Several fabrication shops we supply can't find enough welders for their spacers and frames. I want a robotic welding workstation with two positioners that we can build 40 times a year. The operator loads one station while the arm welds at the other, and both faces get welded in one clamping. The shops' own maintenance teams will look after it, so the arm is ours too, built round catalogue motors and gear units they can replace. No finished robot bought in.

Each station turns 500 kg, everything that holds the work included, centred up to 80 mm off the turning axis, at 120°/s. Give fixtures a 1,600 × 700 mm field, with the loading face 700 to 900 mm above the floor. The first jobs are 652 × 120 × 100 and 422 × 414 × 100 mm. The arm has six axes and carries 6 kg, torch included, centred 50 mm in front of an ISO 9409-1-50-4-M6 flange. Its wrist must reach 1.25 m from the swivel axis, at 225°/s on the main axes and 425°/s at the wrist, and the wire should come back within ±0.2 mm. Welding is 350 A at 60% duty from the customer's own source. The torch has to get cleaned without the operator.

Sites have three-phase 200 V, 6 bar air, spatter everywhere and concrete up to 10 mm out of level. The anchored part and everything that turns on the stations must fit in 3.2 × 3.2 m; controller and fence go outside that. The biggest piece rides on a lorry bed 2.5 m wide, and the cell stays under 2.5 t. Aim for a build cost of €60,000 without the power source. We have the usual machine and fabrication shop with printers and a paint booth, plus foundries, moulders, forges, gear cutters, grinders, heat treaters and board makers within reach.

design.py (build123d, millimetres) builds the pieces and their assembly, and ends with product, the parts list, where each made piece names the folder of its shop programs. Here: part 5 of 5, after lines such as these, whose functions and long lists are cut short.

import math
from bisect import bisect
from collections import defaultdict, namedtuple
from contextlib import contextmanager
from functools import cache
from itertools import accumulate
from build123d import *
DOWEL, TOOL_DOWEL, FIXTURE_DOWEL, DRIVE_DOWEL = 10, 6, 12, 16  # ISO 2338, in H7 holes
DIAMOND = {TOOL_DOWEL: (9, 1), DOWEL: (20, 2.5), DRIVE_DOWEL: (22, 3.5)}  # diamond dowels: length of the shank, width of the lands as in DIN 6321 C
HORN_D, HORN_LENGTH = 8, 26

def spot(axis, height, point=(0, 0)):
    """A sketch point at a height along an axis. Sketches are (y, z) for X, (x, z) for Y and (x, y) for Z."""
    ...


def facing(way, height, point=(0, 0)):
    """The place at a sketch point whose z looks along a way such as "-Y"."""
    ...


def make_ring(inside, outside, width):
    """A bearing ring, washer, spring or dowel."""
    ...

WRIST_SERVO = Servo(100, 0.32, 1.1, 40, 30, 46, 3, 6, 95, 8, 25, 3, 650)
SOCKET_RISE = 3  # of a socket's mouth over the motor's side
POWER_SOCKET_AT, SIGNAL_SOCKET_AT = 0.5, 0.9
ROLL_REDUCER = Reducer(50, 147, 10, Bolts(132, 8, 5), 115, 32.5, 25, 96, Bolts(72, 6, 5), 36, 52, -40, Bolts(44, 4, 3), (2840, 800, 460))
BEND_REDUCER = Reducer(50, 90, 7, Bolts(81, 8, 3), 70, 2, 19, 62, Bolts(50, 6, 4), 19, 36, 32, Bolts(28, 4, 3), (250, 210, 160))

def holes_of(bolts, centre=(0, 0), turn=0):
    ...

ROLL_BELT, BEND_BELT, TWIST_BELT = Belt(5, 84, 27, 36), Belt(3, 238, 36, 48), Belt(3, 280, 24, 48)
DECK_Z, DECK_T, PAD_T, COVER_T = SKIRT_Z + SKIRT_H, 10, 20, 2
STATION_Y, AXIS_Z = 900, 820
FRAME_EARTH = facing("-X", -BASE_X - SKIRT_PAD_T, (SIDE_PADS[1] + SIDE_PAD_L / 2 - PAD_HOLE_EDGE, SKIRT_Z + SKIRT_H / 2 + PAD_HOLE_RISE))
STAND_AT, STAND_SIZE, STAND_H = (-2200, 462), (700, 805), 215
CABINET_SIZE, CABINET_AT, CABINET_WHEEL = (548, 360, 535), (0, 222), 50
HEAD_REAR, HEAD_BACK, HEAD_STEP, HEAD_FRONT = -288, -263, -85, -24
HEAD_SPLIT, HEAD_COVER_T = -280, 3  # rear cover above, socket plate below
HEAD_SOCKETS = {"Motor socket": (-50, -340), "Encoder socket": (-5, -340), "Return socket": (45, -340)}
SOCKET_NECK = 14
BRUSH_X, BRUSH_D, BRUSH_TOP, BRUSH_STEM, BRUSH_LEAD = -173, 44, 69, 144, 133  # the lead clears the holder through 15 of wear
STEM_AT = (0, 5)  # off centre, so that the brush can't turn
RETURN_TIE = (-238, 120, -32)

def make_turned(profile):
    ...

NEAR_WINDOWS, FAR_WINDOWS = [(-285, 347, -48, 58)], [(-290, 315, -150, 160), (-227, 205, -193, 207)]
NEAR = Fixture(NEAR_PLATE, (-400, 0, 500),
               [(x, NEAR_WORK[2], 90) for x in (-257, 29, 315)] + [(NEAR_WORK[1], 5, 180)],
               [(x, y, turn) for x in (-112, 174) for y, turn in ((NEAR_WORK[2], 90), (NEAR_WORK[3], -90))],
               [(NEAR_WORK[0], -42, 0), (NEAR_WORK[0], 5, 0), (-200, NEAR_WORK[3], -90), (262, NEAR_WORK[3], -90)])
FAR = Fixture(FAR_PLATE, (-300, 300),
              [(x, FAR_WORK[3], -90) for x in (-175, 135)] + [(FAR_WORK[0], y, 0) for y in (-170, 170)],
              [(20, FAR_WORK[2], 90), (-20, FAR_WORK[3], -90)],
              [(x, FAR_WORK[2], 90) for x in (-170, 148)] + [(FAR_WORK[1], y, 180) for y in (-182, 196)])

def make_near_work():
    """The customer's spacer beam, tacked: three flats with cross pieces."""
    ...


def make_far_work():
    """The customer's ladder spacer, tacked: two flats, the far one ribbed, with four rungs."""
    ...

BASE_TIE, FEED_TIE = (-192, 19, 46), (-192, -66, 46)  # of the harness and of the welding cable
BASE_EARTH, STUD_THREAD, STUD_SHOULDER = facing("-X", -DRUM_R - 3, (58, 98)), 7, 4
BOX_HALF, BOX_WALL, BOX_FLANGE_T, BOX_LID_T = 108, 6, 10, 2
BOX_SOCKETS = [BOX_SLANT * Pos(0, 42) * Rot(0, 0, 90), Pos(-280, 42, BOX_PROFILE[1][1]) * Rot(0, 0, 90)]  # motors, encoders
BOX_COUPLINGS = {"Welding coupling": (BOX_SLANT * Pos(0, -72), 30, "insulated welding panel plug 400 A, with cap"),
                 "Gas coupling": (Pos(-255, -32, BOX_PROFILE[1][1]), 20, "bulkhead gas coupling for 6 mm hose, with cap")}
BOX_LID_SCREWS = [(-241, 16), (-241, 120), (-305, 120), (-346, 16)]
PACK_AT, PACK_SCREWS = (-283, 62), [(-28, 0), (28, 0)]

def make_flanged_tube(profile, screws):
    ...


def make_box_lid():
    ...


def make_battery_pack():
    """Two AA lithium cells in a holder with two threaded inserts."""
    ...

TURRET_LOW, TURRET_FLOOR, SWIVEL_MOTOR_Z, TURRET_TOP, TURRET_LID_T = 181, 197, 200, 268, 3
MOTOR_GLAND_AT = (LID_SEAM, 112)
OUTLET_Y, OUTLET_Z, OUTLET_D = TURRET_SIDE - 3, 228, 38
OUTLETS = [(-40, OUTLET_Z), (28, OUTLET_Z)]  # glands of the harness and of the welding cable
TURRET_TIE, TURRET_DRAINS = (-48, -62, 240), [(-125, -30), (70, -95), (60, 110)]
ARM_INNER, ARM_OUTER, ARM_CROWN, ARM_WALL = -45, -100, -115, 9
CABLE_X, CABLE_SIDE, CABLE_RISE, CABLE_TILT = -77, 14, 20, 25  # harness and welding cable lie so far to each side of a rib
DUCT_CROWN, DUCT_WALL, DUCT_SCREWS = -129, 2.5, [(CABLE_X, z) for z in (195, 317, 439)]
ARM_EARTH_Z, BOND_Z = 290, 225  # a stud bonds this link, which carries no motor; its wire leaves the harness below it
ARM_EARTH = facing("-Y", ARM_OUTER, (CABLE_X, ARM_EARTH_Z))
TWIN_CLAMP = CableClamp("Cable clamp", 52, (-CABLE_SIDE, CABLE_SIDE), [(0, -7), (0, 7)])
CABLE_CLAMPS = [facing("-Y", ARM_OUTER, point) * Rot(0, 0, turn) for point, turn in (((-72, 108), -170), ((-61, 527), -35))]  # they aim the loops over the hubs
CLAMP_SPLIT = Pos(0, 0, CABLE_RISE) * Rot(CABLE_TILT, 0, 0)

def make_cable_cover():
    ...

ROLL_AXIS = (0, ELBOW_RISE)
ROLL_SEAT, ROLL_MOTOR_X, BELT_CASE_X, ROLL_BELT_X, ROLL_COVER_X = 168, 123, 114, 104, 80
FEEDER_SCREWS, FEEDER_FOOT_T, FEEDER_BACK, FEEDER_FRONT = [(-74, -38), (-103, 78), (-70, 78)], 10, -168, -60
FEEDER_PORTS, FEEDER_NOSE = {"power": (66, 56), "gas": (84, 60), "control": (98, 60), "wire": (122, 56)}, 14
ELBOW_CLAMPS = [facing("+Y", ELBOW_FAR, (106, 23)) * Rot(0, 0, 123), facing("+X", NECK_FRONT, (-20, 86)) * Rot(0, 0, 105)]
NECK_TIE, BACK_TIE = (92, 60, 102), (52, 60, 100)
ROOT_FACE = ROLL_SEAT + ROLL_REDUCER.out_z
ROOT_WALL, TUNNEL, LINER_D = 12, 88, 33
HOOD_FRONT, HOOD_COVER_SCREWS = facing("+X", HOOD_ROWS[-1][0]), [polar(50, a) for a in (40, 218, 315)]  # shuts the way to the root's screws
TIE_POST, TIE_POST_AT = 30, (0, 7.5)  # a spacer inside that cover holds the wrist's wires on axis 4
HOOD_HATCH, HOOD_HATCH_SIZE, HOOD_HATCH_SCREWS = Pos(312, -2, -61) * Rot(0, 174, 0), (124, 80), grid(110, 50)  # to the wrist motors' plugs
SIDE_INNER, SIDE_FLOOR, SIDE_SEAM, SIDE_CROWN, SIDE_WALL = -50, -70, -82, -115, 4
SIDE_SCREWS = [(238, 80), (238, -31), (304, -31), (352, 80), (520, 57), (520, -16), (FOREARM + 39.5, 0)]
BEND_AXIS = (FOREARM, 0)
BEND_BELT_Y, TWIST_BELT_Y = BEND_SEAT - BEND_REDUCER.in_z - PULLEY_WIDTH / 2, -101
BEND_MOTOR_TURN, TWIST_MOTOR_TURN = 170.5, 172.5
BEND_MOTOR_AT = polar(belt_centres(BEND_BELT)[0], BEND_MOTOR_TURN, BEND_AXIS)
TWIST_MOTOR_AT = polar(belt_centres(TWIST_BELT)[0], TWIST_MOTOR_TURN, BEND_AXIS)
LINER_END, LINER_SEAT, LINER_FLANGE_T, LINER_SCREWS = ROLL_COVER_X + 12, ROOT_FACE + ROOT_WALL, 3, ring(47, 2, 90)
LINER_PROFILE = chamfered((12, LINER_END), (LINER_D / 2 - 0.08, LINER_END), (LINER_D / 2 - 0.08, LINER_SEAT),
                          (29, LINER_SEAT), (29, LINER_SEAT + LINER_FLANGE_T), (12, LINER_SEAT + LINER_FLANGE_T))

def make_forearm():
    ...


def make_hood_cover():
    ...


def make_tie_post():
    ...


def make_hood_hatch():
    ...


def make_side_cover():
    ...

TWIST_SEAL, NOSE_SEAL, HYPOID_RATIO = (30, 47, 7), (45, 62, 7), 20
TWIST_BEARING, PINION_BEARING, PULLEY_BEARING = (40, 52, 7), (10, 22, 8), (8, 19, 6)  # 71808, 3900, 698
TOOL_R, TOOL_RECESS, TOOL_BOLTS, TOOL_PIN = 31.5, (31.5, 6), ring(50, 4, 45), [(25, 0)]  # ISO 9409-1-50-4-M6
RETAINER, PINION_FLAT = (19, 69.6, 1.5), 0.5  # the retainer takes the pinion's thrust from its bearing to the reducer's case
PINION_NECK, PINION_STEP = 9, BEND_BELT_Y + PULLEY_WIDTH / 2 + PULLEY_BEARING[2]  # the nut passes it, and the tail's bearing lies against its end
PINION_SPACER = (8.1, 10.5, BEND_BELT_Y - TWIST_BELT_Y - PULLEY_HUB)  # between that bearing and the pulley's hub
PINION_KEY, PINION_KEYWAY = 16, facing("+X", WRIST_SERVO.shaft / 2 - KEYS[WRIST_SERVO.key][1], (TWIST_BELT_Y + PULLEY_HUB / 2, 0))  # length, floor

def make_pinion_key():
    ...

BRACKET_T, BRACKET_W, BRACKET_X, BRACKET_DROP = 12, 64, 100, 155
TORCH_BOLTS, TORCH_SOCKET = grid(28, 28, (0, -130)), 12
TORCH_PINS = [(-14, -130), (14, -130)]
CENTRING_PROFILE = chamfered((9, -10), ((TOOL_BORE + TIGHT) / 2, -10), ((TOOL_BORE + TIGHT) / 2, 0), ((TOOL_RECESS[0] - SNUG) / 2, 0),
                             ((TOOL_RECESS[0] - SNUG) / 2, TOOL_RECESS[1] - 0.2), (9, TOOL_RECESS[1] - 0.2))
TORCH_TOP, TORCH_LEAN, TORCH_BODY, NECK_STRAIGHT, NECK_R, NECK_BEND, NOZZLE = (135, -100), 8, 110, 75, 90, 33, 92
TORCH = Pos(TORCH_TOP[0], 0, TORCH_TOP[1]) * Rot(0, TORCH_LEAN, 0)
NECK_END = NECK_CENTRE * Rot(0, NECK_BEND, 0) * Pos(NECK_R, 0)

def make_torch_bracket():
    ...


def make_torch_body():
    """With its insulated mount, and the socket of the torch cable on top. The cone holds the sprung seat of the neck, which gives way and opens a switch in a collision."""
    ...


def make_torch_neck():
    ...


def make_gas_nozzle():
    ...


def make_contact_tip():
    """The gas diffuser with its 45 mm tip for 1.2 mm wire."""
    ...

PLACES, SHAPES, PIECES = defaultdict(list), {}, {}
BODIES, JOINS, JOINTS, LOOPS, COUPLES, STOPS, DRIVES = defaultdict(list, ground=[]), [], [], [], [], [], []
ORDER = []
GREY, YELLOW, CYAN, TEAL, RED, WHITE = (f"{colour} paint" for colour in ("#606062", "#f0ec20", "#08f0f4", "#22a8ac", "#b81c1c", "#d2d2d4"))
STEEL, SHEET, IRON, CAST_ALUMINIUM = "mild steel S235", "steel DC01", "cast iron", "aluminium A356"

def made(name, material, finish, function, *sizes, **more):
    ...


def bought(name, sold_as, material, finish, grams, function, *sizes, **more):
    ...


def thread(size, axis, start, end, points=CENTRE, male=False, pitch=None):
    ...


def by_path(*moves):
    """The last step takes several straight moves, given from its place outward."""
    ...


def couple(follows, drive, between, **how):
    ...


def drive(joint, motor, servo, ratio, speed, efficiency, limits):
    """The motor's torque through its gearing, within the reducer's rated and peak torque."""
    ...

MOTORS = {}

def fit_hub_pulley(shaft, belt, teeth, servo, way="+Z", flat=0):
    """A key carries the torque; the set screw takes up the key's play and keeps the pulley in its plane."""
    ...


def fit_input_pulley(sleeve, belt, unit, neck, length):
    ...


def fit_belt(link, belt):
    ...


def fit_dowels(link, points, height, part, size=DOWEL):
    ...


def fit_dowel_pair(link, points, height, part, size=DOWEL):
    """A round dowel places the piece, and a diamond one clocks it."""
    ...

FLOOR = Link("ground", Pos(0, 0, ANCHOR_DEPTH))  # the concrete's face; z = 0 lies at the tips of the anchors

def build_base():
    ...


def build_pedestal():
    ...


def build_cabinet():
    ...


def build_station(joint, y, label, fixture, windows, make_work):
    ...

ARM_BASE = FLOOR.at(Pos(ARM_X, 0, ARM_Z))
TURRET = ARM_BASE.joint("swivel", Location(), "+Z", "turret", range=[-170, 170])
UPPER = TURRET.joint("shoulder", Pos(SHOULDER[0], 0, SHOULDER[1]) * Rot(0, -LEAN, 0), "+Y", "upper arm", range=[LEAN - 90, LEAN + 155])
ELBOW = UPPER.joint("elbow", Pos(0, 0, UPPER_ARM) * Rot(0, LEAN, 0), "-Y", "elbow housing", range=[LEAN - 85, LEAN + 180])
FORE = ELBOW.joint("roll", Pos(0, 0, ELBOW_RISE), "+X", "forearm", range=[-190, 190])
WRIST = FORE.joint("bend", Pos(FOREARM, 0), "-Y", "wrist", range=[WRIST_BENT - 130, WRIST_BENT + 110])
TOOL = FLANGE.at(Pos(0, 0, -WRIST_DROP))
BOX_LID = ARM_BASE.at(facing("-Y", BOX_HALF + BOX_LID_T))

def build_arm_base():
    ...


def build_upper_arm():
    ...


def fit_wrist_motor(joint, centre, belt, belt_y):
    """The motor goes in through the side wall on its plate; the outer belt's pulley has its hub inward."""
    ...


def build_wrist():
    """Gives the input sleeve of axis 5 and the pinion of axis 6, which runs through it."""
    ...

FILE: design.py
def build_forearm():
    FORE.put(made("Forearm", CAST_ALUMINIUM, WHITE, make_forearm), way="+X")
    FORE.screws("Cap screw", 5, 20, "+X", ROOT_FACE + ROOT_WALL, holes_of(ROLL_REDUCER.out_bolts), 215)
    FORE.put(made("Roll liner", "acetal (POM)", "black plastic", make_flanged_tube, LINER_PROFILE, LINER_SCREWS), facing("+X", 0), "+X", 330)
    FORE.screws("Button screw", 4, 10, "+X", LINER_SEAT + LINER_FLANGE_T, LINER_SCREWS, 215)
    bend, bend_small = fit_wrist_motor("bend", BEND_MOTOR_AT, BEND_BELT, BEND_BELT_Y)
    twist, twist_small = fit_wrist_motor("twist", TWIST_MOTOR_AT, TWIST_BELT, TWIST_BELT_Y)
    front = FORE.at(HOOD_FRONT)
    with front.group("hood cover"):
        front.put(made("Hood cover", SHEET, WHITE, make_hood_cover))
        front.put(bought("Tie post", f"hexagon spacer M4 x {TIE_POST}, tapped through", "brass", "nickel", None, make_tie_post, threads=thread(4, "Z", 0, TIE_POST)),
                  Pos(*TIE_POST_AT, -TIE_POST), "-Z")
        front.screws("Button screw", 4, 10, "+Z", COVER_T, [TIE_POST_AT])
    by_path([4, 0, 0], [0, 0, -30], [TIE_POST, 0, 0], [0, 0, -100])
    front.screws("Button screw", 4, 10, "+Z", COVER_T, HOOD_COVER_SCREWS)
    with WRIST.group("wrist unit", "+Y"):
        sleeve, shaft = build_wrist()
    FORE.screws("Cap screw", 4, 12, "-Y", SIDE_FLOOR, holes_of(BEND_REDUCER.out_bolts, BEND_AXIS))
    bend_large = fit_input_pulley(sleeve, BEND_BELT, BEND_REDUCER, 0, 16)
    couple(bend.shaft.body, sleeve.body, [bend_small, bend_large], belt=fit_belt(FORE.at(facing("-Y", BEND_BELT_Y, BEND_AXIS) * Rot(0, 0, BEND_MOTOR_TURN)), BEND_BELT))
    shaft.put(bought("Pinion spacer", "spacer sleeve {:g} x {:g} x {:g}".format(*PINION_SPACER), "steel", "bright steel", None, make_ring, *PINION_SPACER),
              facing("-Y", PINION_STEP - PULLEY_BEARING[2]), "-Y", 40)
    shaft.put(bought("Pinion key", f"parallel key DIN6885 A 3 x 3 x {PINION_KEY}, steel C45", "steel", "bright steel", None, make_pinion_key), PINION_KEYWAY, "+X", 10)
    twist_large = fit_hub_pulley(shaft.at(facing("+Y", TWIST_BELT_Y)), TWIST_BELT, TWIST_BELT.large, WRIST_SERVO, "-Z", PINION_FLAT)
    couple(twist.shaft.body, shaft.body, [twist_small, twist_large], belt=fit_belt(FORE.at(facing("-Y", TWIST_BELT_Y, BEND_AXIS) * Rot(0, 0, TWIST_MOTOR_TURN)), TWIST_BELT))
    drive("bend", bend, WRIST_SERVO, BEND_REDUCER.ratio * BEND_BELT.large / BEND_BELT.small, 425, 0.67, (17, 39))
    drive("twist", twist, WRIST_SERVO, HYPOID_RATIO * TWIST_BELT.large / TWIST_BELT.small, 629, 0.6, (20, 40))
    DRIVES[-1]["with"] = "bend"
    FORE.at(HOOD_HATCH).put(made("Hood hatch", SHEET, WHITE, make_hood_hatch))
    FORE.at(HOOD_HATCH).screws("Button screw", 4, 10, "+Z", COVER_T, HOOD_HATCH_SCREWS)
    FORE.put(made("Side cover", CAST_ALUMINIUM, WHITE, make_side_cover), way="-Y")
    FORE.screws("Cap screw", 4, 20, "-Y", SIDE_SEAM - 13, SIDE_SCREWS)


def close_arm():
    UPPER.put(made("Cable cover", "PA12", "#b4b4b6 paint", make_cable_cover), way="-Y")
    UPPER.screws("Cap screw", 4, 20, "-Y", ARM_OUTER - 13, DUCT_SCREWS)
    with BOX_LID.group("battery lid", "-Z"):
        BOX_LID.put(made("Box lid", SHEET, WHITE, make_box_lid))
        pack = BOX_LID.at(Pos(*PACK_AT, BOX_LID_T))
        pack.put(bought("Battery pack", "two AA lithium primary cells 3.6 V in a holder, with leads", "plastic", "#1f6fc0 plastic", 60, make_battery_pack,
                        threads=thread(4, "Z", 0, 8, PACK_SCREWS)))
        pack.screws("Button screw", 4, 8, "-Z", -BOX_LID_T, PACK_SCREWS)
    BOX_LID.screws("Button screw", 4, 8, "-Z", 0, BOX_LID_SCREWS)
    with TOOL.group("torch bracket", "-Z", 80):
        bracket = TOOL.put(made("Torch bracket", "aluminium 5052-H32", "aluminium", make_torch_bracket))
        TOOL.put(made("Centring ring", "steel C45", "blackened steel", make_turned, CENTRING_PROFILE), press=[bracket])
        fit_dowels(TOOL, TOOL_PIN, -9, bracket, TOOL_DOWEL)
        fit_dowel_pair(TOOL.at(facing("+X", BRACKET_X)), TORCH_PINS, -DIAMOND[TOOL_DOWEL][0], bracket, TOOL_DOWEL)
    TOOL.screws("Cap screw", 6, 20, "-Z", -BRACKET_T, TOOL_BOLTS)
    sold = "robot MIG torch 350 A, air cooled, with breakaway holder and shock sensor"
    TOOL.step([TOOL.copy(bought("Torch body", sold, "aluminium", "#a4a4a8 plastic", 520, make_torch_body, threads=thread(6, "X", BRACKET_X, BRACKET_X + 11, TORCH_BOLTS))),
               TOOL.copy(bought("Torch neck", sold, "brass", "nickel", 240, make_torch_neck)),
               TOOL.copy(bought("Gas nozzle", sold, "copper", "nickel", 90, make_gas_nozzle), NECK_END),
               TOOL.copy(bought("Contact tip", sold, "copper", "copper", 50, make_contact_tip), NECK_END)], "+X")
    TOOL.screws("Cap screw", 6, 20, "-X", BRACKET_X - BRACKET_T, TORCH_BOLTS)


# ------------------------------------------------------------------ wiring
# Rails from the cabinet, whose breaker guards them and whose stop circuit cuts the first two, for all axes or for one station alone:
#   200 V three-phase, one servo amplifier an axis, 1.1 to 9 A and three times that for seconds: the motors
#   24 V, 0.3 to 0.8 A, one output an axis: the brakes, which close when it drops
#   5 V, 0.1 A an encoder: the arm's six through the encoder board, whose 3.6 V cells keep their turn counts
# From the welding power source, which stands apart and is left out:
#   24 V, 3 A: motor and gas valve of the wire feeder; the torch's shock sensor, which opens the stop circuit, by way of torch cable and feeder
#   350 A at 60% duty: coupling on the arm's base, a welding cable of its own, feeder, torch cable and tip
#   shielding gas: coupling on the arm's base, a hose in the harness, feeder, torch cable and nozzle
#   return, rated 500 A at 60%: work, fixture, frame and faceplate, whose joint faces are left bare, bore tube, slip ring, brush, socket
# Earth: a stud on the base frame, one in the arm's base, one on the upper arm, and a core to each motor's frame.
# The harnesses end at the sockets of the arm's base and of each headstock; the floor cables to them, and the cleaner's air hose and signal cable, are left out
ARM_AXES = ("swivel", "shoulder", "elbow", "roll", "bend", "twist")
ARC_AMPS, RETURN_AMPS = 271, 387  # rms of 350 and of 500 A at 60% duty
Lead = namedtuple("Lead", "housing plug branch length way")  # where the pair lies in the hood, the harness's length to it, the motor's lead
WRIST_LEADS = {"bend power": Lead("Micro-Fit 2x3", (312, -9, -34), 100, 125, [(338, -22, 0), (300, -18, -10), (284, -12, -24)]),
               "bend encoder": Lead("Micro-Fit 2x4", (312, 6, -38), 100, 185, [(335, 24, 2), (290, 30, -2), (262, 20, -18), (275, 8, -36)]),
               "twist power": Lead("Micro-Fit 2x3", (312, -24, -34), 105, 80, [(277, -32, -5), (284, -26, -28)]),
               "twist encoder": Lead("Micro-Fit 2x4", (312, 23, -32), 105, 80, [(275, 14, -4), (283, 22, -27)])}
CELL_NETS = ["CELL", "GND"]
CORE_COLOURS = ("red", "black", "orange", "brown", "blue", "white", "grey")


def encoder_nets(axis):
    """FG is the screen; the board's standoffs bond it to the earthed base."""
    return ["+5V", "GND", "BAT", "GND", f"PS{axis}+", f"PS{axis}-", "FG"]


def controller_nets():
    return ["+5V", "GND", *[net for k in range(len(ARM_AXES)) for net in encoder_nets(k + 1)[4:6]], "FG", "FG"]


def end(link, on, by, at, out, **more):
    return {"on": on, "by": by, "at": link.point(*at), "out": link.way(out), **more}


def hold(link, at, along, **how):
    return {"at": link.point(*at), "along": link.way(along), **how}


def tie(link, copy, post, horn, aside, along):
    """A tie on a horn; aside leads from the horn's axis to the bundle's."""
    return hold(link, Vector(post) + Vector(horn).normalized() * (HORN_LENGTH - 9) + aside, along, tie=copy)


def via(link, *points):
    return [link.point(*point) for point in points]


def earth_lug(link, size, out, number=1, lift=0):
    stud = f"Earth stud M{size}-{number}"
    return {"on": stud, "by": f"ring M{size}", "at": link.point(0, 0, STUD_SHOULDER + lift), "out": out, "row": link.way("+Z"), "after": stud}


def motor_ends(joint, plugs, **more):
    """The power and the encoder socket of an axis."""
    motor = MOTORS[joint]
    side, length = motor.servo.side / 2 + SOCKET_RISE, motor.servo.length
    return {f"{joint} {kind}": end(motor.shaft, on, plug, (side, 0, -place * length), "+X", row=motor.shaft.way("+Y"), keyed="axis label and lead length", **more)
            for kind, on, plug, place in (("power", motor.stator, plugs[0], POWER_SOCKET_AT), ("encoder", motor.encoder, plugs[1], SIGNAL_SOCKET_AT))}


def motor_wires(joint, first_pin, source="motors"):
    amps = MOTORS[joint].servo.amps
    size = "AWG16" if amps > 7 else "AWG18" if amps > 5 else "AWG20" if amps > 2 else "AWG22"
    cores = [("U", size, "red", amps), ("V", size, "white", amps), ("W", size, "black", amps), ("PE", size, "green-yellow", 0),
             ("brake+", "AWG22", "yellow", 0.8 if amps > 5 else 0.3), ("brake-", "AWG22", "blue", 0.8 if amps > 5 else 0.3)]
    return [[f"{joint} {net}", f"{source}.{first_pin + k}", f"{joint} power.{k + 1}", f"{size} PTFE {colour}", load] for k, (net, size, colour, load) in enumerate(cores)]


def encoder_cable(joint, axis, source):
    """Three twisted pairs in a screen, whose drain wire has a pin in every plug."""
    return {"kind": "7x0.14 screened robot cable", "d": 4, "from": source, "to": f"{joint} encoder",
            "cores": [[net, str(k + 1), str(k + 1), colour, 0.1 if k < 2 else 0.01] for k, (net, colour) in enumerate(zip(encoder_nets(axis), CORE_COLOURS))]}


def wrist_encoder_wiring(joint, axis):
    """Gives wires and cable. Through axis 4 only the data pair is screened, which keeps it thin; supply and battery are fine single wires."""
    ends, pins = (f"board {axis}", f"{joint} encoder"), list(enumerate(zip(encoder_nets(axis), CORE_COLOURS), 1))
    wires = [[net, *[f"{name}.{pin}" for name in ends], f"AWG26 PTFE {colour}", 0.1 if pin < 3 else 0.01] for pin, (net, colour) in pins[:4]]
    return wires, {"kind": "3x0.08 screened robot cable, one twisted pair and drain wire", "d": 2.5, "from": ends[0], "to": ends[1],
                   "cores": [[net, str(pin), str(pin), colour, 0.01] for pin, (net, colour) in pins[4:]]}


def sleeved(*way):
    """Outside the castings the wires lie in a closed, spatter-proof sleeve."""
    return {"via": list(way), "cover": "grey sleeve"}


def loop_holds(lane):
    """The ends of the loops at shoulder and elbow. Lane 0, at the back of the upper arm, is the harness's, and lane 1 the welding cable's."""
    lower, upper = (UPPER.at(place * CLAMP_SPLIT) for place in CABLE_CLAMPS)
    return {"outlet": hold(TURRET, spot("Y", OUTLET_Y - COVER_T - 3, OUTLETS[lane]), "-Y", by=f"Cable gland-{lane + 1}"),
            "lower clamp": hold(lower, (-TWIN_CLAMP.bores[lane], 0, 0), "-Y", by="Cable clamp-1"),
            "upper clamp": hold(upper, (TWIN_CLAMP.bores[lane], 0, 0), "+Y", by="Cable clamp-2"),
            "neck": hold(ELBOW.at(ELBOW_CLAMPS[lane] * CLAMP_SPLIT), (0, 0, 0), "-Y" if lane else "+Y", by=f"Loop clamp-{lane + 1}")}


def wrist_plug(name, out, mate):
    """One half of an inline pair over the hatch of the hood. A 6-pole motor housing doesn't mate with an 8-pole encoder housing."""
    return {"by": WRIST_LEADS[name].housing, "body": FORE.body, "at": FORE.point(*WRIST_LEADS[name].plug), "out": FORE.way(out), "mates": mate,
            "keyed": "axis label", "after": "@twist motor"}


def wrist_leads():
    """The two small motors come with flying leads."""
    for name, lead in WRIST_LEADS.items():
        joint, kind = name.split()
        cores = {"wires": motor_wires(joint, 1, "plug")} if kind == "power" else {"cables": [encoder_cable(joint, ARM_AXES.index(joint) + 1, "plug")]}
        yield {"name": f"{name} lead", "after": "@twist motor", "runs": [["plug", lead.length, *via(FORE, *lead.way), name]], **cores,
               "ends": {"plug": wrist_plug(name, "-X", f"Arm.{name}"), name: motor_ends(joint, ("lead", "lead"))[name]}}


def inlet(name, by, **more):
    return end(ARM_BASE.at(BOX_COUPLINGS[name][0]), f"{name}-1", by, (0, 0, -SOCKET_NECK), "-Z", after="@connector box", **more)


def feeder_port(name, by, **more):
    return end(ELBOW, "Wire feeder-1", by, (FEEDER_FRONT, *FEEDER_PORTS[name]), "+X", after="@elbow unit", **more)


def arm_harness():
    ends = {"motors": end(ARM_BASE.at(BOX_SOCKETS[0]), "Heavy hood-1", "heavy-duty 42", (0, 0, -10), "-Z", drawn="Heavy socket-1", amps=10, fitted_in_place=True,
                          after="@connector box")}
    plugged = ("@swivel unit", MOTORS["shoulder"].stator, "@elbow unit", "@elbow unit")
    for k in range(1, len(ARM_AXES) + 1):
        ends[f"board {k}"] = {"board": "Encoder board-1", "ref": f"J{k}", "after": "@connector box", "keyed": "axis label and lead length"}
    for joint, step in zip(ARM_AXES, plugged):
        ends |= motor_ends(joint, ("Mini-Fit 2x3", "Micro-Fit 2x4") if joint == "swivel" else ("Deutsch 6", "M8 8"), fitted_in_place=True, after=step)
    ends |= {name: wrist_plug(name, "+X", f"{name} lead.plug") | {"fitted_in_place": True} for name in WRIST_LEADS}
    ends |= {"gas in": inlet("Gas coupling", "fitting"), "feeder gas": feeder_port("gas", "fitting"),
             "feeder control": feeder_port("control", "M8 5", fitted_in_place=True),
             "earth": earth_lug(ARM_BASE.at(BASE_EARTH), 5, ARM_BASE.way((0, -1, -2))), "base earth": earth_lug(ARM_BASE.at(BASE_EARTH), 5, ARM_BASE.way((0, 1, -2)), lift=1),
             "arm earth": earth_lug(UPPER.at(ARM_EARTH), 5, UPPER.way("-Z"), 2)}
    holds = {"duct": tie(ARM_BASE, "Arm base-1", BASE_TIE, (1, 0, 0), (0, -15, 0), "+X"),
             "turret": tie(TURRET, "Turret-1", TURRET_TIE, (0, -1, 0), (14, 0, 0), "-Y"),
             "fork": hold(TURRET, (38, 30, 214), "+Y"),
             "motor gland": hold(TURRET, (*MOTOR_GLAND_AT, TURRET_TOP + TURRET_LID_T + 3), "+Z", by="Small cable gland-1"),
             **loop_holds(0),
             "bond": hold(UPPER, (CABLE_X - CABLE_SIDE, ARM_OUTER - 10, BOND_Z), "+Z"),
             "back": tie(ELBOW, "Elbow housing-1", BACK_TIE, (0, 0, 1), (-8.4, 0, 0), "+Z"),
             "roll gland": hold(ELBOW, (ROLL_COVER_X - 3, *ROLL_AXIS), "+X", by="Wrist cable gland-1", after="@hood cover"),  # once the slack is drawn back
             "hood": hold(FORE.at(HOOD_FRONT), (0, 0, 5 - TIE_POST), "+Z", tie="Tie post-1", after="Tie post-1")}
    # Through axes 1 and 4 the wires lie loose and greased, so that each twists by itself. At axis 1 they hang in a loop in the pedestal, and 600 mm
    # along the axis share the 170 degrees. At axis 4 both holds lie on the axis, 285 mm apart: 670 degrees a metre for wires of 2.5 mm at most.
    runs = [["motors", 170, *via(ARM_BASE, (-290, 30, 68), (-220, 8, 56)), "duct"],
            *[[f"board {k}", length, *via(ARM_BASE, (-262, 11 * k - 56, 54)), "duct"] for k, length in enumerate((160, 155, 150, 150, 150, 145), 1)],
            ["motors", 185, *via(ARM_BASE, (-270, 38, 72), (-200, 42, 62)), "earth"],
            ["base earth", 160, *via(ARM_BASE, (-185, 68, 58), (-218, 42, 50), (-210, 10, 48)), "duct"],
            ["gas in", 145, *via(ARM_BASE, (-250, -26, 78), (-215, -2, 50)), "duct"],
            ["duct", 1500, *via(ARM_BASE, (-108, 16, 22), (-85, 35, -60), (-85, 45, -250), (-83, 45, -400), (-46, 28, -455), (-6, 9, -400), (-6, 7, -200), (-6, 6, 0),
                                (-7, 4, 80), (-8, 2, 140), (-8, 0, 200), (-16, -14, 240), (-29, -48, 248)), "turret"],
            {"via": ["turret", 215, *via(TURRET, (-16, -110, 228), (14, -92, 214), (36, -40, 213)), "fork"], "cover": "ties"},
            ["fork", 125, *via(TURRET, (46, 85, 226), (46, 108, 252)), "swivel power"],
            ["fork", 135, *via(TURRET, (58, 88, 216)), "motor gland"],
            ["motor gland", 75, *via(TURRET, (60, 112, 308)), "swivel encoder"],
            sleeved("motor gland", 145, *via(TURRET, (95, 108, 312), (140, 101, 306)), "shoulder power"),
            ["motor gland", 150, *via(TURRET, (92, 124, 314), (138, 148, 306)), "shoulder encoder"],
            ["turret", 84, "outlet"],
            sleeved("outlet", 515, *via(TURRET, (-25, -250, 225), (45, -315, 250), (105, -305, 295), (125, -250, 345), (90, -170, 395)), "lower clamp"),
            sleeved("lower clamp", 124, "bond"),
            ["bond", 62, "arm earth"],
            sleeved("bond", 318, *via(UPPER, *[(CABLE_X - CABLE_SIDE, ARM_OUTER - 10, z) for z in (350, 475)]), "upper clamp"),
            sleeved("upper clamp", 600, *via(ELBOW, (-5, -175, 0), (95, -210, 50), (175, -180, 40), (215, -110, 10), (180, 0, -10)), "neck"),
            ["neck", 180, *via(ELBOW, (40, 82, 58)), "feeder gas"],
            ["neck", 155, *via(ELBOW, (40, 90, 60)), "feeder control"],
            sleeved("neck", 100, *via(ELBOW, (86, 80, 36), (92, 100, 24), (86, 105, 4)), "elbow power"),
            ["neck", 175, *via(ELBOW, (80, 88, 44), (102, 126, 36), (106, 148, 10)), "elbow encoder"],
            sleeved("neck", 190, *via(ELBOW, (86, 82, 40), (116, 100, 50), (162, 94, 66)), "roll power"),
            ["neck", 265, *via(ELBOW, (80, 90, 48), (122, 118, 50), (185, 96, 42)), "roll encoder"],
            sleeved("neck", 125, *via(ELBOW, (62, 66, 62)), "back"),
            sleeved("back", 170, *via(ELBOW, (30, 52, 165), (22, 18, 200)), "roll gland"),
            ["roll gland", 291, "hood"],
            *[["hood", lead.branch, *via(FORE, (380, lead.plug[1] / 2, -18), (362, *lead.plug[1:])), name] for name, lead in WRIST_LEADS.items()]]
    wires = [wire for k, joint in enumerate(ARM_AXES) for wire in motor_wires(joint, 6 * k + 1)]
    wires += [["PE", "motors.42", "earth.1", "2.5 mm2 green-yellow", 0], ["PE", "base earth.1", "arm earth.1", "AWG16 PTFE green-yellow", 0]]
    feeder = (("Feed motor+", 2.7), ("Feed motor-", 2.7), ("+24V", 0.3), ("Gas valve", 0.3), ("Shock sensor", 0.01))
    cables = [encoder_cable(joint, k, f"board {k}") for k, joint in enumerate(ARM_AXES[:4], 1)]
    for k, joint in enumerate(ARM_AXES[4:], 5):
        singles, pair = wrist_encoder_wiring(joint, k)
        wires += singles
        cables.append(pair)
    cables += [{"kind": "PTFE hose 6x4", "d": 6, "from": "gas in", "to": "feeder gas"},
               {"kind": "5x0.5 robot cable", "d": 5, "from": "motors", "to": "feeder control",
                "cores": [[net, str(36 + k), str(k), CORE_COLOURS[k - 1], amps] for k, (net, amps) in enumerate(feeder, 1)]}]
    return {"name": "Arm", "after": "@swivel unit", "ends": ends, "holds": holds, "runs": runs, "wires": wires, "cables": cables}


def welding_feed():
    """One fine-stranded cable with its own tie, gland, channel and loops. It wears, and is drawn out and changed with the harness in place."""
    terminal = {"amps": 400, "mm2": 95}
    # Its guards are open, so that the heat gets out: a spiral stiffens the loops, and a thin braid slides on the harness in axis 1.
    guarded = lambda *way, kind="spiral": {"via": list(way), "cover": f"grey {kind}"}
    runs = [["coupling", 155, "duct"],
            guarded("duct", 1480, *via(ARM_BASE, (-108, -54, 30), (-72, -58, -50), (-80, -78, -250), (-84, -84, -390), (-42, -48, -460), (6, -6, -390), (6, -6, -200), (6, -6, 0),
                                       (7, -5, 80), (8, -3, 140), (9, 0, 200), (13, -18, 245), (22, -65, 250), (27, -115, 231)), "outlet", kind="braid"),
            guarded("outlet", 580, *via(TURRET, (40, -260, 215), (130, -325, 220), (190, -300, 280), (185, -240, 340), (115, -170, 405)), "lower clamp"),
            ["lower clamp", 418, *via(UPPER, *[(CABLE_X + CABLE_SIDE, ARM_OUTER - 9, z) for z in (180, 317, 454)]), "upper clamp"],
            guarded("upper clamp", 650, *via(ELBOW, (5, -200, -10), (80, -305, -15), (175, -305, -30), (240, -230, -10), (230, -115, 45)), "neck"),
            ["neck", 140, *via(ELBOW, (174, 28, 94), (152, 62, 94)), "side"],
            ["side", 178, "feeder"]]
    return {"name": "Welding feed", "after": "@swivel unit", "runs": runs, "wires": [["Welding current", "coupling.1", "feeder.1", "95 mm2 silicone grey", ARC_AMPS]],
            "ends": {"coupling": inlet("Welding coupling", "screw", **terminal), "feeder": feeder_port("power", "screw", **terminal)},
            "holds": {"duct": tie(ARM_BASE, "Arm base-1", FEED_TIE, (1, 0, 0), (0, 13.5, 0), "+X"), **loop_holds(1),
                      "side": tie(ELBOW, "Elbow housing-1", NECK_TIE, (1, 0, 0), (0, 5, -12.5), "-X")}}


def torch_cable():
    """Current, gas and wire from the feeder to the torch. It hangs free on the forearm's far side, and its coupling turns in the feeder's socket"""
    way = via(ELBOW, (150, 190, 35), (380, 330, -30), (600, 290, 10), (770, 100, 110))
    return {"name": "Torch", "runs": [{"via": ["feeder", 1255, *way, "torch"], "cover": "grey sleeve"}],
            "ends": {"feeder": end(ELBOW, "Wire feeder-1", "fitting", (FEEDER_FRONT + FEEDER_NOSE, *FEEDER_PORTS["wire"]), "+X"),
                     "torch": end(TOOL.at(TORCH), "Torch body-1", "fitting", (0, 0, -TORCH_SOCKET), "+Z")},
            "cables": [{"kind": "MIG torch hose 350 A with rotating coupling, copper braid, wire liner and the shock sensor's pair", "d": 17, "from": "feeder", "to": "torch", "amps": ARC_AMPS}]}


def frame_earth():
    stud = FLOOR.at(FRAME_EARTH)
    x, y, _ = stud.point(0, 0, STUD_SHOULDER + 10)
    return {"name": "Frame earth", "runs": [["stud", 101, "site"]], "wires": [["PE", "stud.1", "site.1", "16 mm2 green-yellow", 0]],
            "ends": {"stud": earth_lug(stud, 10, [0, 0, -1]), "site": {"by": "open", "at": FLOOR.point(x, y, 0), "out": [0, 0, 1]}}}


def box_harnesses():
    socket = end(ARM_BASE.at(BOX_SOCKETS[1]), "Heavy hood-2", "heavy-duty 42", (0, 0, -10), "-Z", drawn="Heavy socket-2", amps=10, keyed="coding pins")
    return [{"name": "Encoder trunk", "after": "@connector box", "ends": {"socket": socket, "board": {"board": "Encoder board-1", "ref": "J7"}},
             "runs": [{"via": ["socket", 110, *via(ARM_BASE, (-274, 58, 75)), "board"], "cover": "twisted"}],
             "wires": [[net, f"socket.{k}", f"board.{k}", f"AWG24 PTFE {CORE_COLOURS[k - 1 if k < 3 else 5 - k % 2]}", 0.6 if k < 3 else 0.01]
                       for k, net in enumerate(controller_nets(), 1)]},
            {"name": "Cells", "after": "Encoder board-1",
             "ends": {"cells": end(BOX_LID, "Battery pack-1", "lead", (PACK_AT[0] - 22, PACK_AT[1] + 18, BOX_LID_T + 8), "+Z"),
                      "board": {"board": "Encoder board-1", "ref": "J8"}},
             "runs": [["cells", 140, *via(ARM_BASE, (-300, 80, 92), (-318, 76, 62)), "board"]],
             "wires": [[net, f"cells.{k}", f"board.{k}", f"AWG24 {CORE_COLOURS[k - 1]}", 0.01] for k, net in enumerate(CELL_NETS, 1)]}]


def mains_lead():
    """It leaves the cabinet's far end for the floor"""
    cabinet, outlet = FLOOR.at(Pos(*STAND_AT) * Pos(*CABINET_AT)), -CABINET_SIZE[0] / 2
    cores = (("L1", "brown", 20), ("L2", "black", 20), ("L3", "grey", 20), ("PE", "green-yellow", 0))
    return {"name": "Mains", "runs": [["cabinet", 385, *via(cabinet, (outlet - 110, 0, STAND_H + 40)), "supply"]],
            "ends": {"cabinet": end(cabinet, "Cabinet-1", "lead", (outlet, 0, STAND_H + 80), "-X"),
                     "supply": {"by": "open", "at": cabinet.point(outlet - 150, 0, 0), "out": [0, 0, 1]}},
            "cables": [{"kind": "4x6 rubber mains cable", "d": 17, "from": "supply", "to": "cabinet",
                        "cores": [[net, str(k), str(k), colour, amps] for k, (net, colour, amps) in enumerate(cores, 1)]}]}


def headstock_harnesses(joint, axis, head, wired):
    ends = motor_ends(joint, ("M17 6", "M12 8"))
    inner = lambda name, by, **more: end(head, wired[name], by, (HEAD_REAR - HEAD_COVER_T + SOCKET_NECK, *HEAD_SOCKETS[name]), "+X", **more)
    power, encoder = ends
    harnesses = {
        "motor": {"ends": {"motors": inner("Motor socket", "solder", row=[0, 1, 0], pitch=3), power: ends[power]}, "wires": motor_wires(joint, 1),
                  "runs": [{"via": ["motors", 220, *via(head, (-215, -55, -345), (-185, -35, -310), (-208, -5, -265)), power], "cover": "braid"}]},
        "encoder": {"ends": {"socket": inner("Encoder socket", "solder", row=[0, 1, 0], pitch=2), encoder: ends[encoder]},
                    "cables": [encoder_cable(joint, axis, "socket")], "runs": [["socket", 180, *via(head, (-232, -2, -325), (-236, 6, -280)), encoder]]},
        "return": {"ends": {"socket": inner("Return socket", "screw", amps=500, mm2=150), "brush": end(head, wired["Brush"], "lead", (BRUSH_X, STEM_AT[1] + 8, BRUSH_LEAD), "+Y")},
                   "holds": {"wall": tie(head, wired["housing"], RETURN_TIE, (0, 0, 1), (0, -13.5, 0), "+Z")},
                   "wires": [["Work return", "socket.1", "brush.1", "150 mm2 silicone black", RETURN_AMPS]],
                   "runs": [["socket", 385, *via(head, (-215, 48, -325), (-200, 62, -230), (-220, 98, -140)), "wall"],
                            ["wall", 225, *via(head, (-225, 106, 50), (-188, 76, 108)), "brush"]]}}
    return [{"name": f"{joint} {name}", "after": wired["plate"], **harness} for name, harness in harnesses.items()]

# ------------------------------------------------------------------ one cycle
CYCLE = [  # the six axes, stations A and B, seconds
    (-45, 15, 12, 0, 10, 50, -10, 0, 0.6),  # away from the cleaner
    (-97, 52, 11, 2, 34, 158, -25, 0, 0.7),  # over station A, which tilts its work toward the arm
    (-107.7, 72.7, 18.3, 26.3, 36.6, 156, -25, 0, 0.5),
    (-107.2, 72.4, 15.2, 35.4, 36.5, 157.6, -25, 0, 0.4),  # the long seam
    (-106.5, 72, 11.4, 44.9, 36.9, 158.2, -25, 0, 0.4),
    (-104.4, 71.1, 7.9, 52.4, 38, 158.3, -25, 0, 0.4),
    (-110, 50, -3, 53, 27, 170, -25, 0, 0.4),
    (0, 48, 20, 0, 25, 165, -25, -30, 0.7),
    (105, 81, 34, -36, 27, 152, 70, -30, 0.8),  # over station B, while A turns its work over
    (102.5, 99.5, 47.4, -32.1, 30, 158.3, 135, -30, 0.6),
    (100.1, 99.6, 47.9, -31.4, 29.8, 157.7, 180, -30, 0.7),  # the fillet of a rung
    (101, 83, 43, -30, 20, 150, 180, -30, 0.4),
    (45, 15, 12, 0, 10, 50, 80, -15, 0.9),
    (0, 0, 0, 0, 0, 0, 0, 0, 0.7),
]


def copies(name):
    """Every copy of a piece, in its place."""
    function, sizes = SHAPES[name]
    shape = function(*sizes)
    return [place * shape for place in PLACES[name]]


if __name__ == "__main__":
    build_base()
    build_pedestal()
    stations = {"station A": build_station("station A", -STATION_Y, "Near", NEAR, NEAR_WINDOWS, make_near_work),
                "station B": build_station("station B", STATION_Y, "Far", FAR, FAR_WINDOWS, make_far_work)}
    build_arm_base()
    build_upper_arm()
    build_forearm()
    close_arm()
    build_cabinet()

    assembly = Compound(children=[
        *copies("Side pad"),  # Side pad
        *copies("Centre deck"),  # Centre deck
        *copies("Pedestal pad"),  # Pedestal pad
        *copies("Cross rib"),  # Cross rib
        *copies("Waist skirt"),  # Waist skirt
        *copies("End deck"),  # End deck
        *copies("Inner skirt"),  # Inner skirt
        *copies("Outer skirt"),  # Outer skirt
        *copies("End rib"),  # End rib
        *copies("Near column pad"),  # Near column pad
        *copies("End skirt"),  # End skirt
        *copies("End pad"),  # End pad
        *copies("Splice plate"),  # Splice plate
        *copies("Column pad"),  # Column pad
        *copies("Fish plate"),  # Fish plate
        *copies("Riser pad"),  # Riser pad
        *copies("Jack lug"),  # Jack lug
        *copies("Nut M20"),  # Nut M20
        *copies("Bolt M20x100"),  # Bolt M20x100
        *copies("Floor pad"),  # Floor pad
        *copies("Floor anchor"),  # Floor anchor
        *copies("Anchor angle"),  # Anchor angle
        *copies("Cap screw M8x16"),  # Cap screw M8x16
        *copies("Nut M12"),  # Nut M12
        *copies("Earth stud M10"),  # Earth stud M10
        *copies("Long hatch"),  # Long hatch
        *copies("Button screw M6x12"),  # Button screw M6x12
        *copies("Short hatch"),  # Short hatch
        *copies("Wide hatch"),  # Wide hatch
        *copies("Narrow hatch"),  # Narrow hatch
        *copies("Corner hatch"),  # Corner hatch
        *copies("Pad hatch"),  # Pad hatch
        *copies("Dowel 10x40"),  # Dowel 10x40
        *copies("Pedestal tube"),  # Pedestal tube
        *copies("Pedestal foot"),  # Pedestal foot
        *copies("Pedestal top"),  # Pedestal top
        *copies("Outrigger"),  # Outrigger
        *copies("Cleaner post"),  # Cleaner post
        *copies("Outrigger gusset"),  # Outrigger gusset
        *copies("Brace"),  # Brace
        *copies("Cleaner seat"),  # Cleaner seat
        *copies("Bolt M16x40"),  # Bolt M16x40
        *copies("Torch cleaner"),  # Torch cleaner
        *copies("Cap screw M8x25"),  # Cap screw M8x25
        *copies("Riser"),  # Riser
        *copies("Cap screw M16x40"),  # Cap screw M16x40
        *copies("Tail column"),  # Tail column
        *copies("Headstock housing"),  # Headstock housing
        *copies("Station reducer case"),  # Station reducer case
        *copies("Station reducer output"),  # Station reducer output
        *copies("Station reducer input"),  # Station reducer input
        *copies("Station gear"),  # Station gear
        *copies("Cap screw M5x20"),  # Cap screw M5x20
        *copies("Cap screw M10x35"),  # Cap screw M10x35
        *copies("Shaft seal 60"),  # Shaft seal 60
        *copies("Servo 1600 W stator"),  # Servo 1600 W stator
        *copies("Servo 1600 W rotor"),  # Servo 1600 W rotor
        *copies("Servo 1600 W brake"),  # Servo 1600 W brake
        *copies("Servo 1600 W encoder"),  # Servo 1600 W encoder
        *copies("Station pinion"),  # Station pinion
        *copies("Set screw M5x6"),  # Set screw M5x6
        *copies("Diamond dowel 16x40"),  # Diamond dowel 16x40
        *copies("Diamond dowel 10x40"),  # Diamond dowel 10x40
        *copies("Faceplate insulator"),  # Faceplate insulator
        *copies("Faceplate"),  # Faceplate
        *copies("Bore tube"),  # Bore tube
        *copies("Dowel sleeve"),  # Dowel sleeve
        *copies("Insulating bush M10"),  # Insulating bush M10
        *copies("Conical washer M10"),  # Conical washer M10
        *copies("Cap screw M10x40"),  # Cap screw M10x40
        *copies("Slip ring"),  # Slip ring
        *copies("Cap screw M4x16"),  # Cap screw M4x16
        *copies("Brush holder"),  # Brush holder
        *copies("Brush spring"),  # Brush spring
        *copies("Brush"),  # Brush
        *copies("Washer M6"),  # Washer M6
        *copies("Cap screw M6x70"),  # Cap screw M6x70
        *copies("Socket plate"),  # Socket plate
        *copies("Motor socket"),  # Motor socket
        *copies("Panel nut M25"),  # Panel nut M25
        *copies("Encoder socket"),  # Encoder socket
        *copies("Panel nut M20"),  # Panel nut M20
        *copies("Return socket"),  # Return socket
        *copies("Panel nut M30"),  # Panel nut M30
        *copies("Headstock cover"),  # Headstock cover
        *copies("Grease lid"),  # Grease lid
        *copies("Cap screw M6x16"),  # Cap screw M6x16
        *copies("Vent plug"),  # Vent plug
        *copies("Head drop plate"),  # Head drop plate
        *copies("Shelf"),  # Shelf
        *copies("Shelf gusset"),  # Shelf gusset
        *copies("Cap screw M12x30"),  # Cap screw M12x30
        *copies("Tail saddle"),  # Tail saddle
        *copies("Cap screw M12x50"),  # Cap screw M12x50
        *copies("Tail shim"),  # Tail shim
        *copies("Tail insulator"),  # Tail insulator
        *copies("Tail drop plate"),  # Tail drop plate
        *copies("Tail shaft"),  # Tail shaft
        *copies("Cap screw M12x40"),  # Cap screw M12x40
        *copies("Pillow block"),  # Pillow block
        *copies("Pillow block ring"),  # Pillow block ring
        *copies("Set screw M10x10"),  # Set screw M10x10
        *copies("Insulating bush M16"),  # Insulating bush M16
        *copies("Bolt M16x55"),  # Bolt M16x55
        *copies("Tail cover"),  # Tail cover
        *copies("Cover strip"),  # Cover strip
        *copies("Frame rail"),  # Frame rail
        *copies("Frame cross rail"),  # Frame cross rail
        *copies("Frame pad"),  # Frame pad
        *copies("Rail cap"),  # Rail cap
        *copies("Corner pad"),  # Corner pad
        *copies("Frame strip"),  # Frame strip
        *copies("Cap screw M12x35"),  # Cap screw M12x35
        *copies("Dowel 12x28"),  # Dowel 12x28
        *copies("Near fixture plate"),  # Near fixture plate
        *copies("Cap screw M10x16"),  # Cap screw M10x16
        *copies("Work stop"),  # Work stop
        *copies("Cap screw M8x30"),  # Cap screw M8x30
        *copies("Near workpiece"),  # Near workpiece
        *copies("Clamp block"),  # Clamp block
        *copies("Push clamp tip"),  # Push clamp tip
        *copies("Push clamp base"),  # Push clamp base
        *copies("Push clamp handle"),  # Push clamp handle
        *copies("Push clamp link"),  # Push clamp link
        *copies("Push clamp lever"),  # Push clamp lever
        *copies("Push clamp grip"),  # Push clamp grip
        *copies("Cap screw M6x40"),  # Cap screw M6x40
        *copies("Hold clamp tip"),  # Hold clamp tip
        *copies("Hold clamp base"),  # Hold clamp base
        *copies("Hold clamp handle"),  # Hold clamp handle
        *copies("Hold clamp link"),  # Hold clamp link
        *copies("Hold clamp lever"),  # Hold clamp lever
        *copies("Hold clamp grip"),  # Hold clamp grip
        *copies("Far fixture plate"),  # Far fixture plate
        *copies("Far workpiece"),  # Far workpiece
        *copies("Turret"),  # Turret
        *copies("Stop pin"),  # Stop pin
        *copies("Stop buffer 24"),  # Stop buffer 24
        *copies("Swivel reducer case"),  # Swivel reducer case
        *copies("Swivel reducer output"),  # Swivel reducer output
        *copies("Swivel reducer input"),  # Swivel reducer input
        *copies("Swivel gear"),  # Swivel gear
        *copies("Shaft seal 42"),  # Shaft seal 42
        *copies("Servo 1000 W stator"),  # Servo 1000 W stator
        *copies("Servo 1000 W rotor"),  # Servo 1000 W rotor
        *copies("Servo 1000 W brake"),  # Servo 1000 W brake
        *copies("Servo 1000 W encoder"),  # Servo 1000 W encoder
        *copies("Swivel pinion"),  # Swivel pinion
        *copies("Cap screw M8x20"),  # Cap screw M8x20
        *copies("Arm base"),  # Arm base
        *copies("Cap screw M8x35"),  # Cap screw M8x35
        *copies("Swivel tube"),  # Swivel tube
        *copies("Button screw M4x10"),  # Button screw M4x10
        *copies("Swivel bush"),  # Swivel bush
        *copies("Earth stud M5"),  # Earth stud M5
        *copies("Connector box"),  # Connector box
        *copies("Encoder board"),  # Encoder board
        *copies("Standoff"),  # Standoff
        *copies("Cap screw M3x6"),  # Cap screw M3x6
        *copies("Cap screw M3x10"),  # Cap screw M3x10
        *copies("Heavy socket"),  # Heavy socket
        *copies("Heavy hood"),  # Heavy hood
        *copies("Cap screw M4x10"),  # Cap screw M4x10
        *copies("Welding coupling"),  # Welding coupling
        *copies("Gas coupling"),  # Gas coupling
        *copies("Cap screw M6x20"),  # Cap screw M6x20
        *copies("Outlet cover"),  # Outlet cover
        *copies("Cable gland"),  # Cable gland
        *copies("Split nut M25"),  # Split nut M25
        *copies("Turret lid"),  # Turret lid
        *copies("Near lid corner"),  # Near lid corner
        *copies("Far lid corner"),  # Far lid corner
        *copies("Small cable gland"),  # Small cable gland
        *copies("Split nut M20"),  # Split nut M20
        *copies("Shoulder reducer case"),  # Shoulder reducer case
        *copies("Shoulder reducer output"),  # Shoulder reducer output
        *copies("Shoulder reducer input"),  # Shoulder reducer input
        *copies("O-ring 125x2"),  # O-ring 125x2
        *copies("O-ring 42x2"),  # O-ring 42x2
        *copies("Cap screw M6x25"),  # Cap screw M6x25
        *copies("Grease nipple"),  # Grease nipple
        *copies("Servo 1300 W stator"),  # Servo 1300 W stator
        *copies("Servo 1300 W rotor"),  # Servo 1300 W rotor
        *copies("Servo 1300 W brake"),  # Servo 1300 W brake
        *copies("Servo 1300 W encoder"),  # Servo 1300 W encoder
        *copies("Upper arm"),  # Upper arm
        *copies("Back buffer"),  # Back buffer
        *copies("Back pad"),  # Back pad
        *copies("Washer M10"),  # Washer M10
        *copies("Drain plug"),  # Drain plug
        *copies("Hub cap"),  # Hub cap
        *copies("O-ring 95x2"),  # O-ring 95x2
        *copies("Elbow housing"),  # Elbow housing
        *copies("Elbow reducer case"),  # Elbow reducer case
        *copies("Elbow reducer output"),  # Elbow reducer output
        *copies("Elbow reducer input"),  # Elbow reducer input
        *copies("O-ring 108x2"),  # O-ring 108x2
        *copies("Cap screw M5x25"),  # Cap screw M5x25
        *copies("Servo 750 W stator"),  # Servo 750 W stator
        *copies("Servo 750 W rotor"),  # Servo 750 W rotor
        *copies("Servo 750 W brake"),  # Servo 750 W brake
        *copies("Servo 750 W encoder"),  # Servo 750 W encoder
        *copies("Cap screw M12x20"),  # Cap screw M12x20
        *copies("Stop buffer 18"),  # Stop buffer 18
        *copies("Roll reducer case"),  # Roll reducer case
        *copies("Roll reducer output"),  # Roll reducer output
        *copies("Roll reducer input"),  # Roll reducer input
        *copies("Pulley 5M 36 bore 36"),  # Pulley 5M 36 bore 36
        *copies("Cap screw M3x35"),  # Cap screw M3x35
        *copies("Roll motor plate"),  # Roll motor plate
        *copies("Servo 200 W stator"),  # Servo 200 W stator
        *copies("Servo 200 W rotor"),  # Servo 200 W rotor
        *copies("Servo 200 W brake"),  # Servo 200 W brake
        *copies("Servo 200 W encoder"),  # Servo 200 W encoder
        *copies("Cap screw M4x12"),  # Cap screw M4x12
        *copies("Pulley 5M 27 bore 11"),  # Pulley 5M 27 bore 11
        *copies("Set screw M3x6"),  # Set screw M3x6
        *copies("Belt 420 5M"),  # Belt 420 5M
        *copies("Roll cover"),  # Roll cover
        *copies("Wrist cable gland"),  # Wrist cable gland
        *copies("Split nut M16"),  # Split nut M16
        *copies("Cap screw M4x20"),  # Cap screw M4x20
        *copies("Wire feeder"),  # Wire feeder
        *copies("Neck hatch"),  # Neck hatch
        *copies("Washer M8"),  # Washer M8
        *copies("Cable clamp"),  # Cable clamp
        *copies("Cable clamp cap"),  # Cable clamp cap
        *copies("Button screw M4x40"),  # Button screw M4x40
        *copies("Loop clamp"),  # Loop clamp
        *copies("Loop clamp cap"),  # Loop clamp cap
        *copies("Forearm"),  # Forearm
        *copies("Roll liner"),  # Roll liner
        *copies("Motor plate"),  # Motor plate
        *copies("Servo 100 W stator"),  # Servo 100 W stator
        *copies("Servo 100 W rotor"),  # Servo 100 W rotor
        *copies("Servo 100 W brake"),  # Servo 100 W brake
        *copies("Servo 100 W encoder"),  # Servo 100 W encoder
        *copies("Pulley 3M 36 bore 8"),  # Pulley 3M 36 bore 8
        *copies("Button screw M4x12"),  # Button screw M4x12
        *copies("Pulley 3M 24 bore 8"),  # Pulley 3M 24 bore 8
        *copies("Hood cover"),  # Hood cover
        *copies("Tie post"),  # Tie post
        *copies("Wrist housing"),  # Wrist housing
        *copies("Wrist nose"),  # Wrist nose
        *copies("Spindle bearing inner ring"),  # Spindle bearing inner ring
        *copies("Spindle bearing outer ring"),  # Spindle bearing outer ring
        *copies("Shaft seal 45"),  # Shaft seal 45
        *copies("Tool spindle"),  # Tool spindle
        *copies("Shim ring 35"),  # Shim ring 35
        *copies("Hypoid crown"),  # Hypoid crown
        *copies("Circlip 35"),  # Circlip 35
        *copies("Nose shim"),  # Nose shim
        *copies("Shaft seal 30"),  # Shaft seal 30
        *copies("Hypoid pinion"),  # Hypoid pinion
        *copies("Shim ring 10"),  # Shim ring 10
        *copies("Pinion bearing inner ring"),  # Pinion bearing inner ring
        *copies("Pinion bearing outer ring"),  # Pinion bearing outer ring
        *copies("Pinion nut"),  # Pinion nut
        *copies("Bearing retainer"),  # Bearing retainer
        *copies("Bend reducer case"),  # Bend reducer case
        *copies("Bend reducer output"),  # Bend reducer output
        *copies("Bend reducer input"),  # Bend reducer input
        *copies("Cap screw M3x12"),  # Cap screw M3x12
        *copies("Pulley bearing inner ring"),  # Pulley bearing inner ring
        *copies("Pulley bearing outer ring"),  # Pulley bearing outer ring
        *copies("Pulley 3M 48 bore 19"),  # Pulley 3M 48 bore 19
        *copies("Cap screw M3x16"),  # Cap screw M3x16
        *copies("Belt 714 3M"),  # Belt 714 3M
        *copies("Pinion spacer"),  # Pinion spacer
        *copies("Pinion key"),  # Pinion key
        *copies("Pulley 3M 48 bore 8"),  # Pulley 3M 48 bore 8
        *copies("Belt 840 3M"),  # Belt 840 3M
        *copies("Hood hatch"),  # Hood hatch
        *copies("Side cover"),  # Side cover
        *copies("Cable cover"),  # Cable cover
        *copies("Box lid"),  # Box lid
        *copies("Battery pack"),  # Battery pack
        *copies("Button screw M4x8"),  # Button screw M4x8
        *copies("Torch bracket"),  # Torch bracket
        *copies("Centring ring"),  # Centring ring
        *copies("Dowel 6x16"),  # Dowel 6x16
        *copies("Diamond dowel 6x16"),  # Diamond dowel 6x16
        *copies("Torch body"),  # Torch body
        *copies("Torch neck"),  # Torch neck
        *copies("Gas nozzle"),  # Gas nozzle
        *copies("Contact tip"),  # Contact tip
        *copies("Stand rail"),  # Stand rail
        *copies("Stand cross rail"),  # Stand cross rail
        *copies("Stand leg"),  # Stand leg
        *copies("Stand deck"),  # Stand deck
        *copies("Wheel track"),  # Wheel track
        *copies("Wheel stop"),  # Wheel stop
        *copies("Cabinet"),  # Cabinet
    ])

    every = lambda piece: [f"{piece}-{k + 1}" for k in range(len(PLACES[piece]))]
    product = {
        "name": "Two-station robotic arc welding cell",
        "yearly": 40,
        "pieces": PIECES, "bodies": dict(BODIES), "joins": JOINS, "joints": JOINTS, "loops": LOOPS, "couples": COUPLES, "stops": STOPS,
        "drives": DRIVES, "order": ORDER,
        "harnesses": [mains_lead(), frame_earth(), arm_harness(), welding_feed(), torch_cable(), *wrist_leads(), *box_harnesses(),
                      *[h for axis, joint in enumerate(stations, 7) for h in headstock_harnesses(joint, axis, *stations[joint])]],
        "tools": [{"on": "Tool spindle-1", "at": TOOL.point(0, 0, 0), "payload_kg": 6},
                  {"on": "Near fixture plate-1", "at": FLOOR.point(0, -STATION_Y, AXIS_Z), "payload_kg": 500},
                  {"on": "Far fixture plate-1", "at": FLOOR.point(0, STATION_Y, AXIS_Z), "payload_kg": 500}],
        "carries": [{"on": [f"{label} fixture plate-1"], "newtons": 5000} for label in ("Near", "Far")],
        # Only the anchors are fast in the concrete; the pads and the stand's legs stand on it
        "stands": False, "mounted": every("Floor anchor") + every("Floor pad") + every("Stand leg"), "digs": every("Floor anchor"),
        "show": [{"move": dict(zip((*ARM_AXES, *stations), pose)), "seconds": seconds} for *pose, seconds in CYCLE],
        "spec": {"grams": 2000000,
                 "flows": [{"of": "argon", "bar": 0.2, "bore": 2, "in": TOOL.at(TORCH).point(0, 0, -20), "out": TOOL.at(NECK_END).point(6, 0, 10 - NOZZLE)}]},
    }
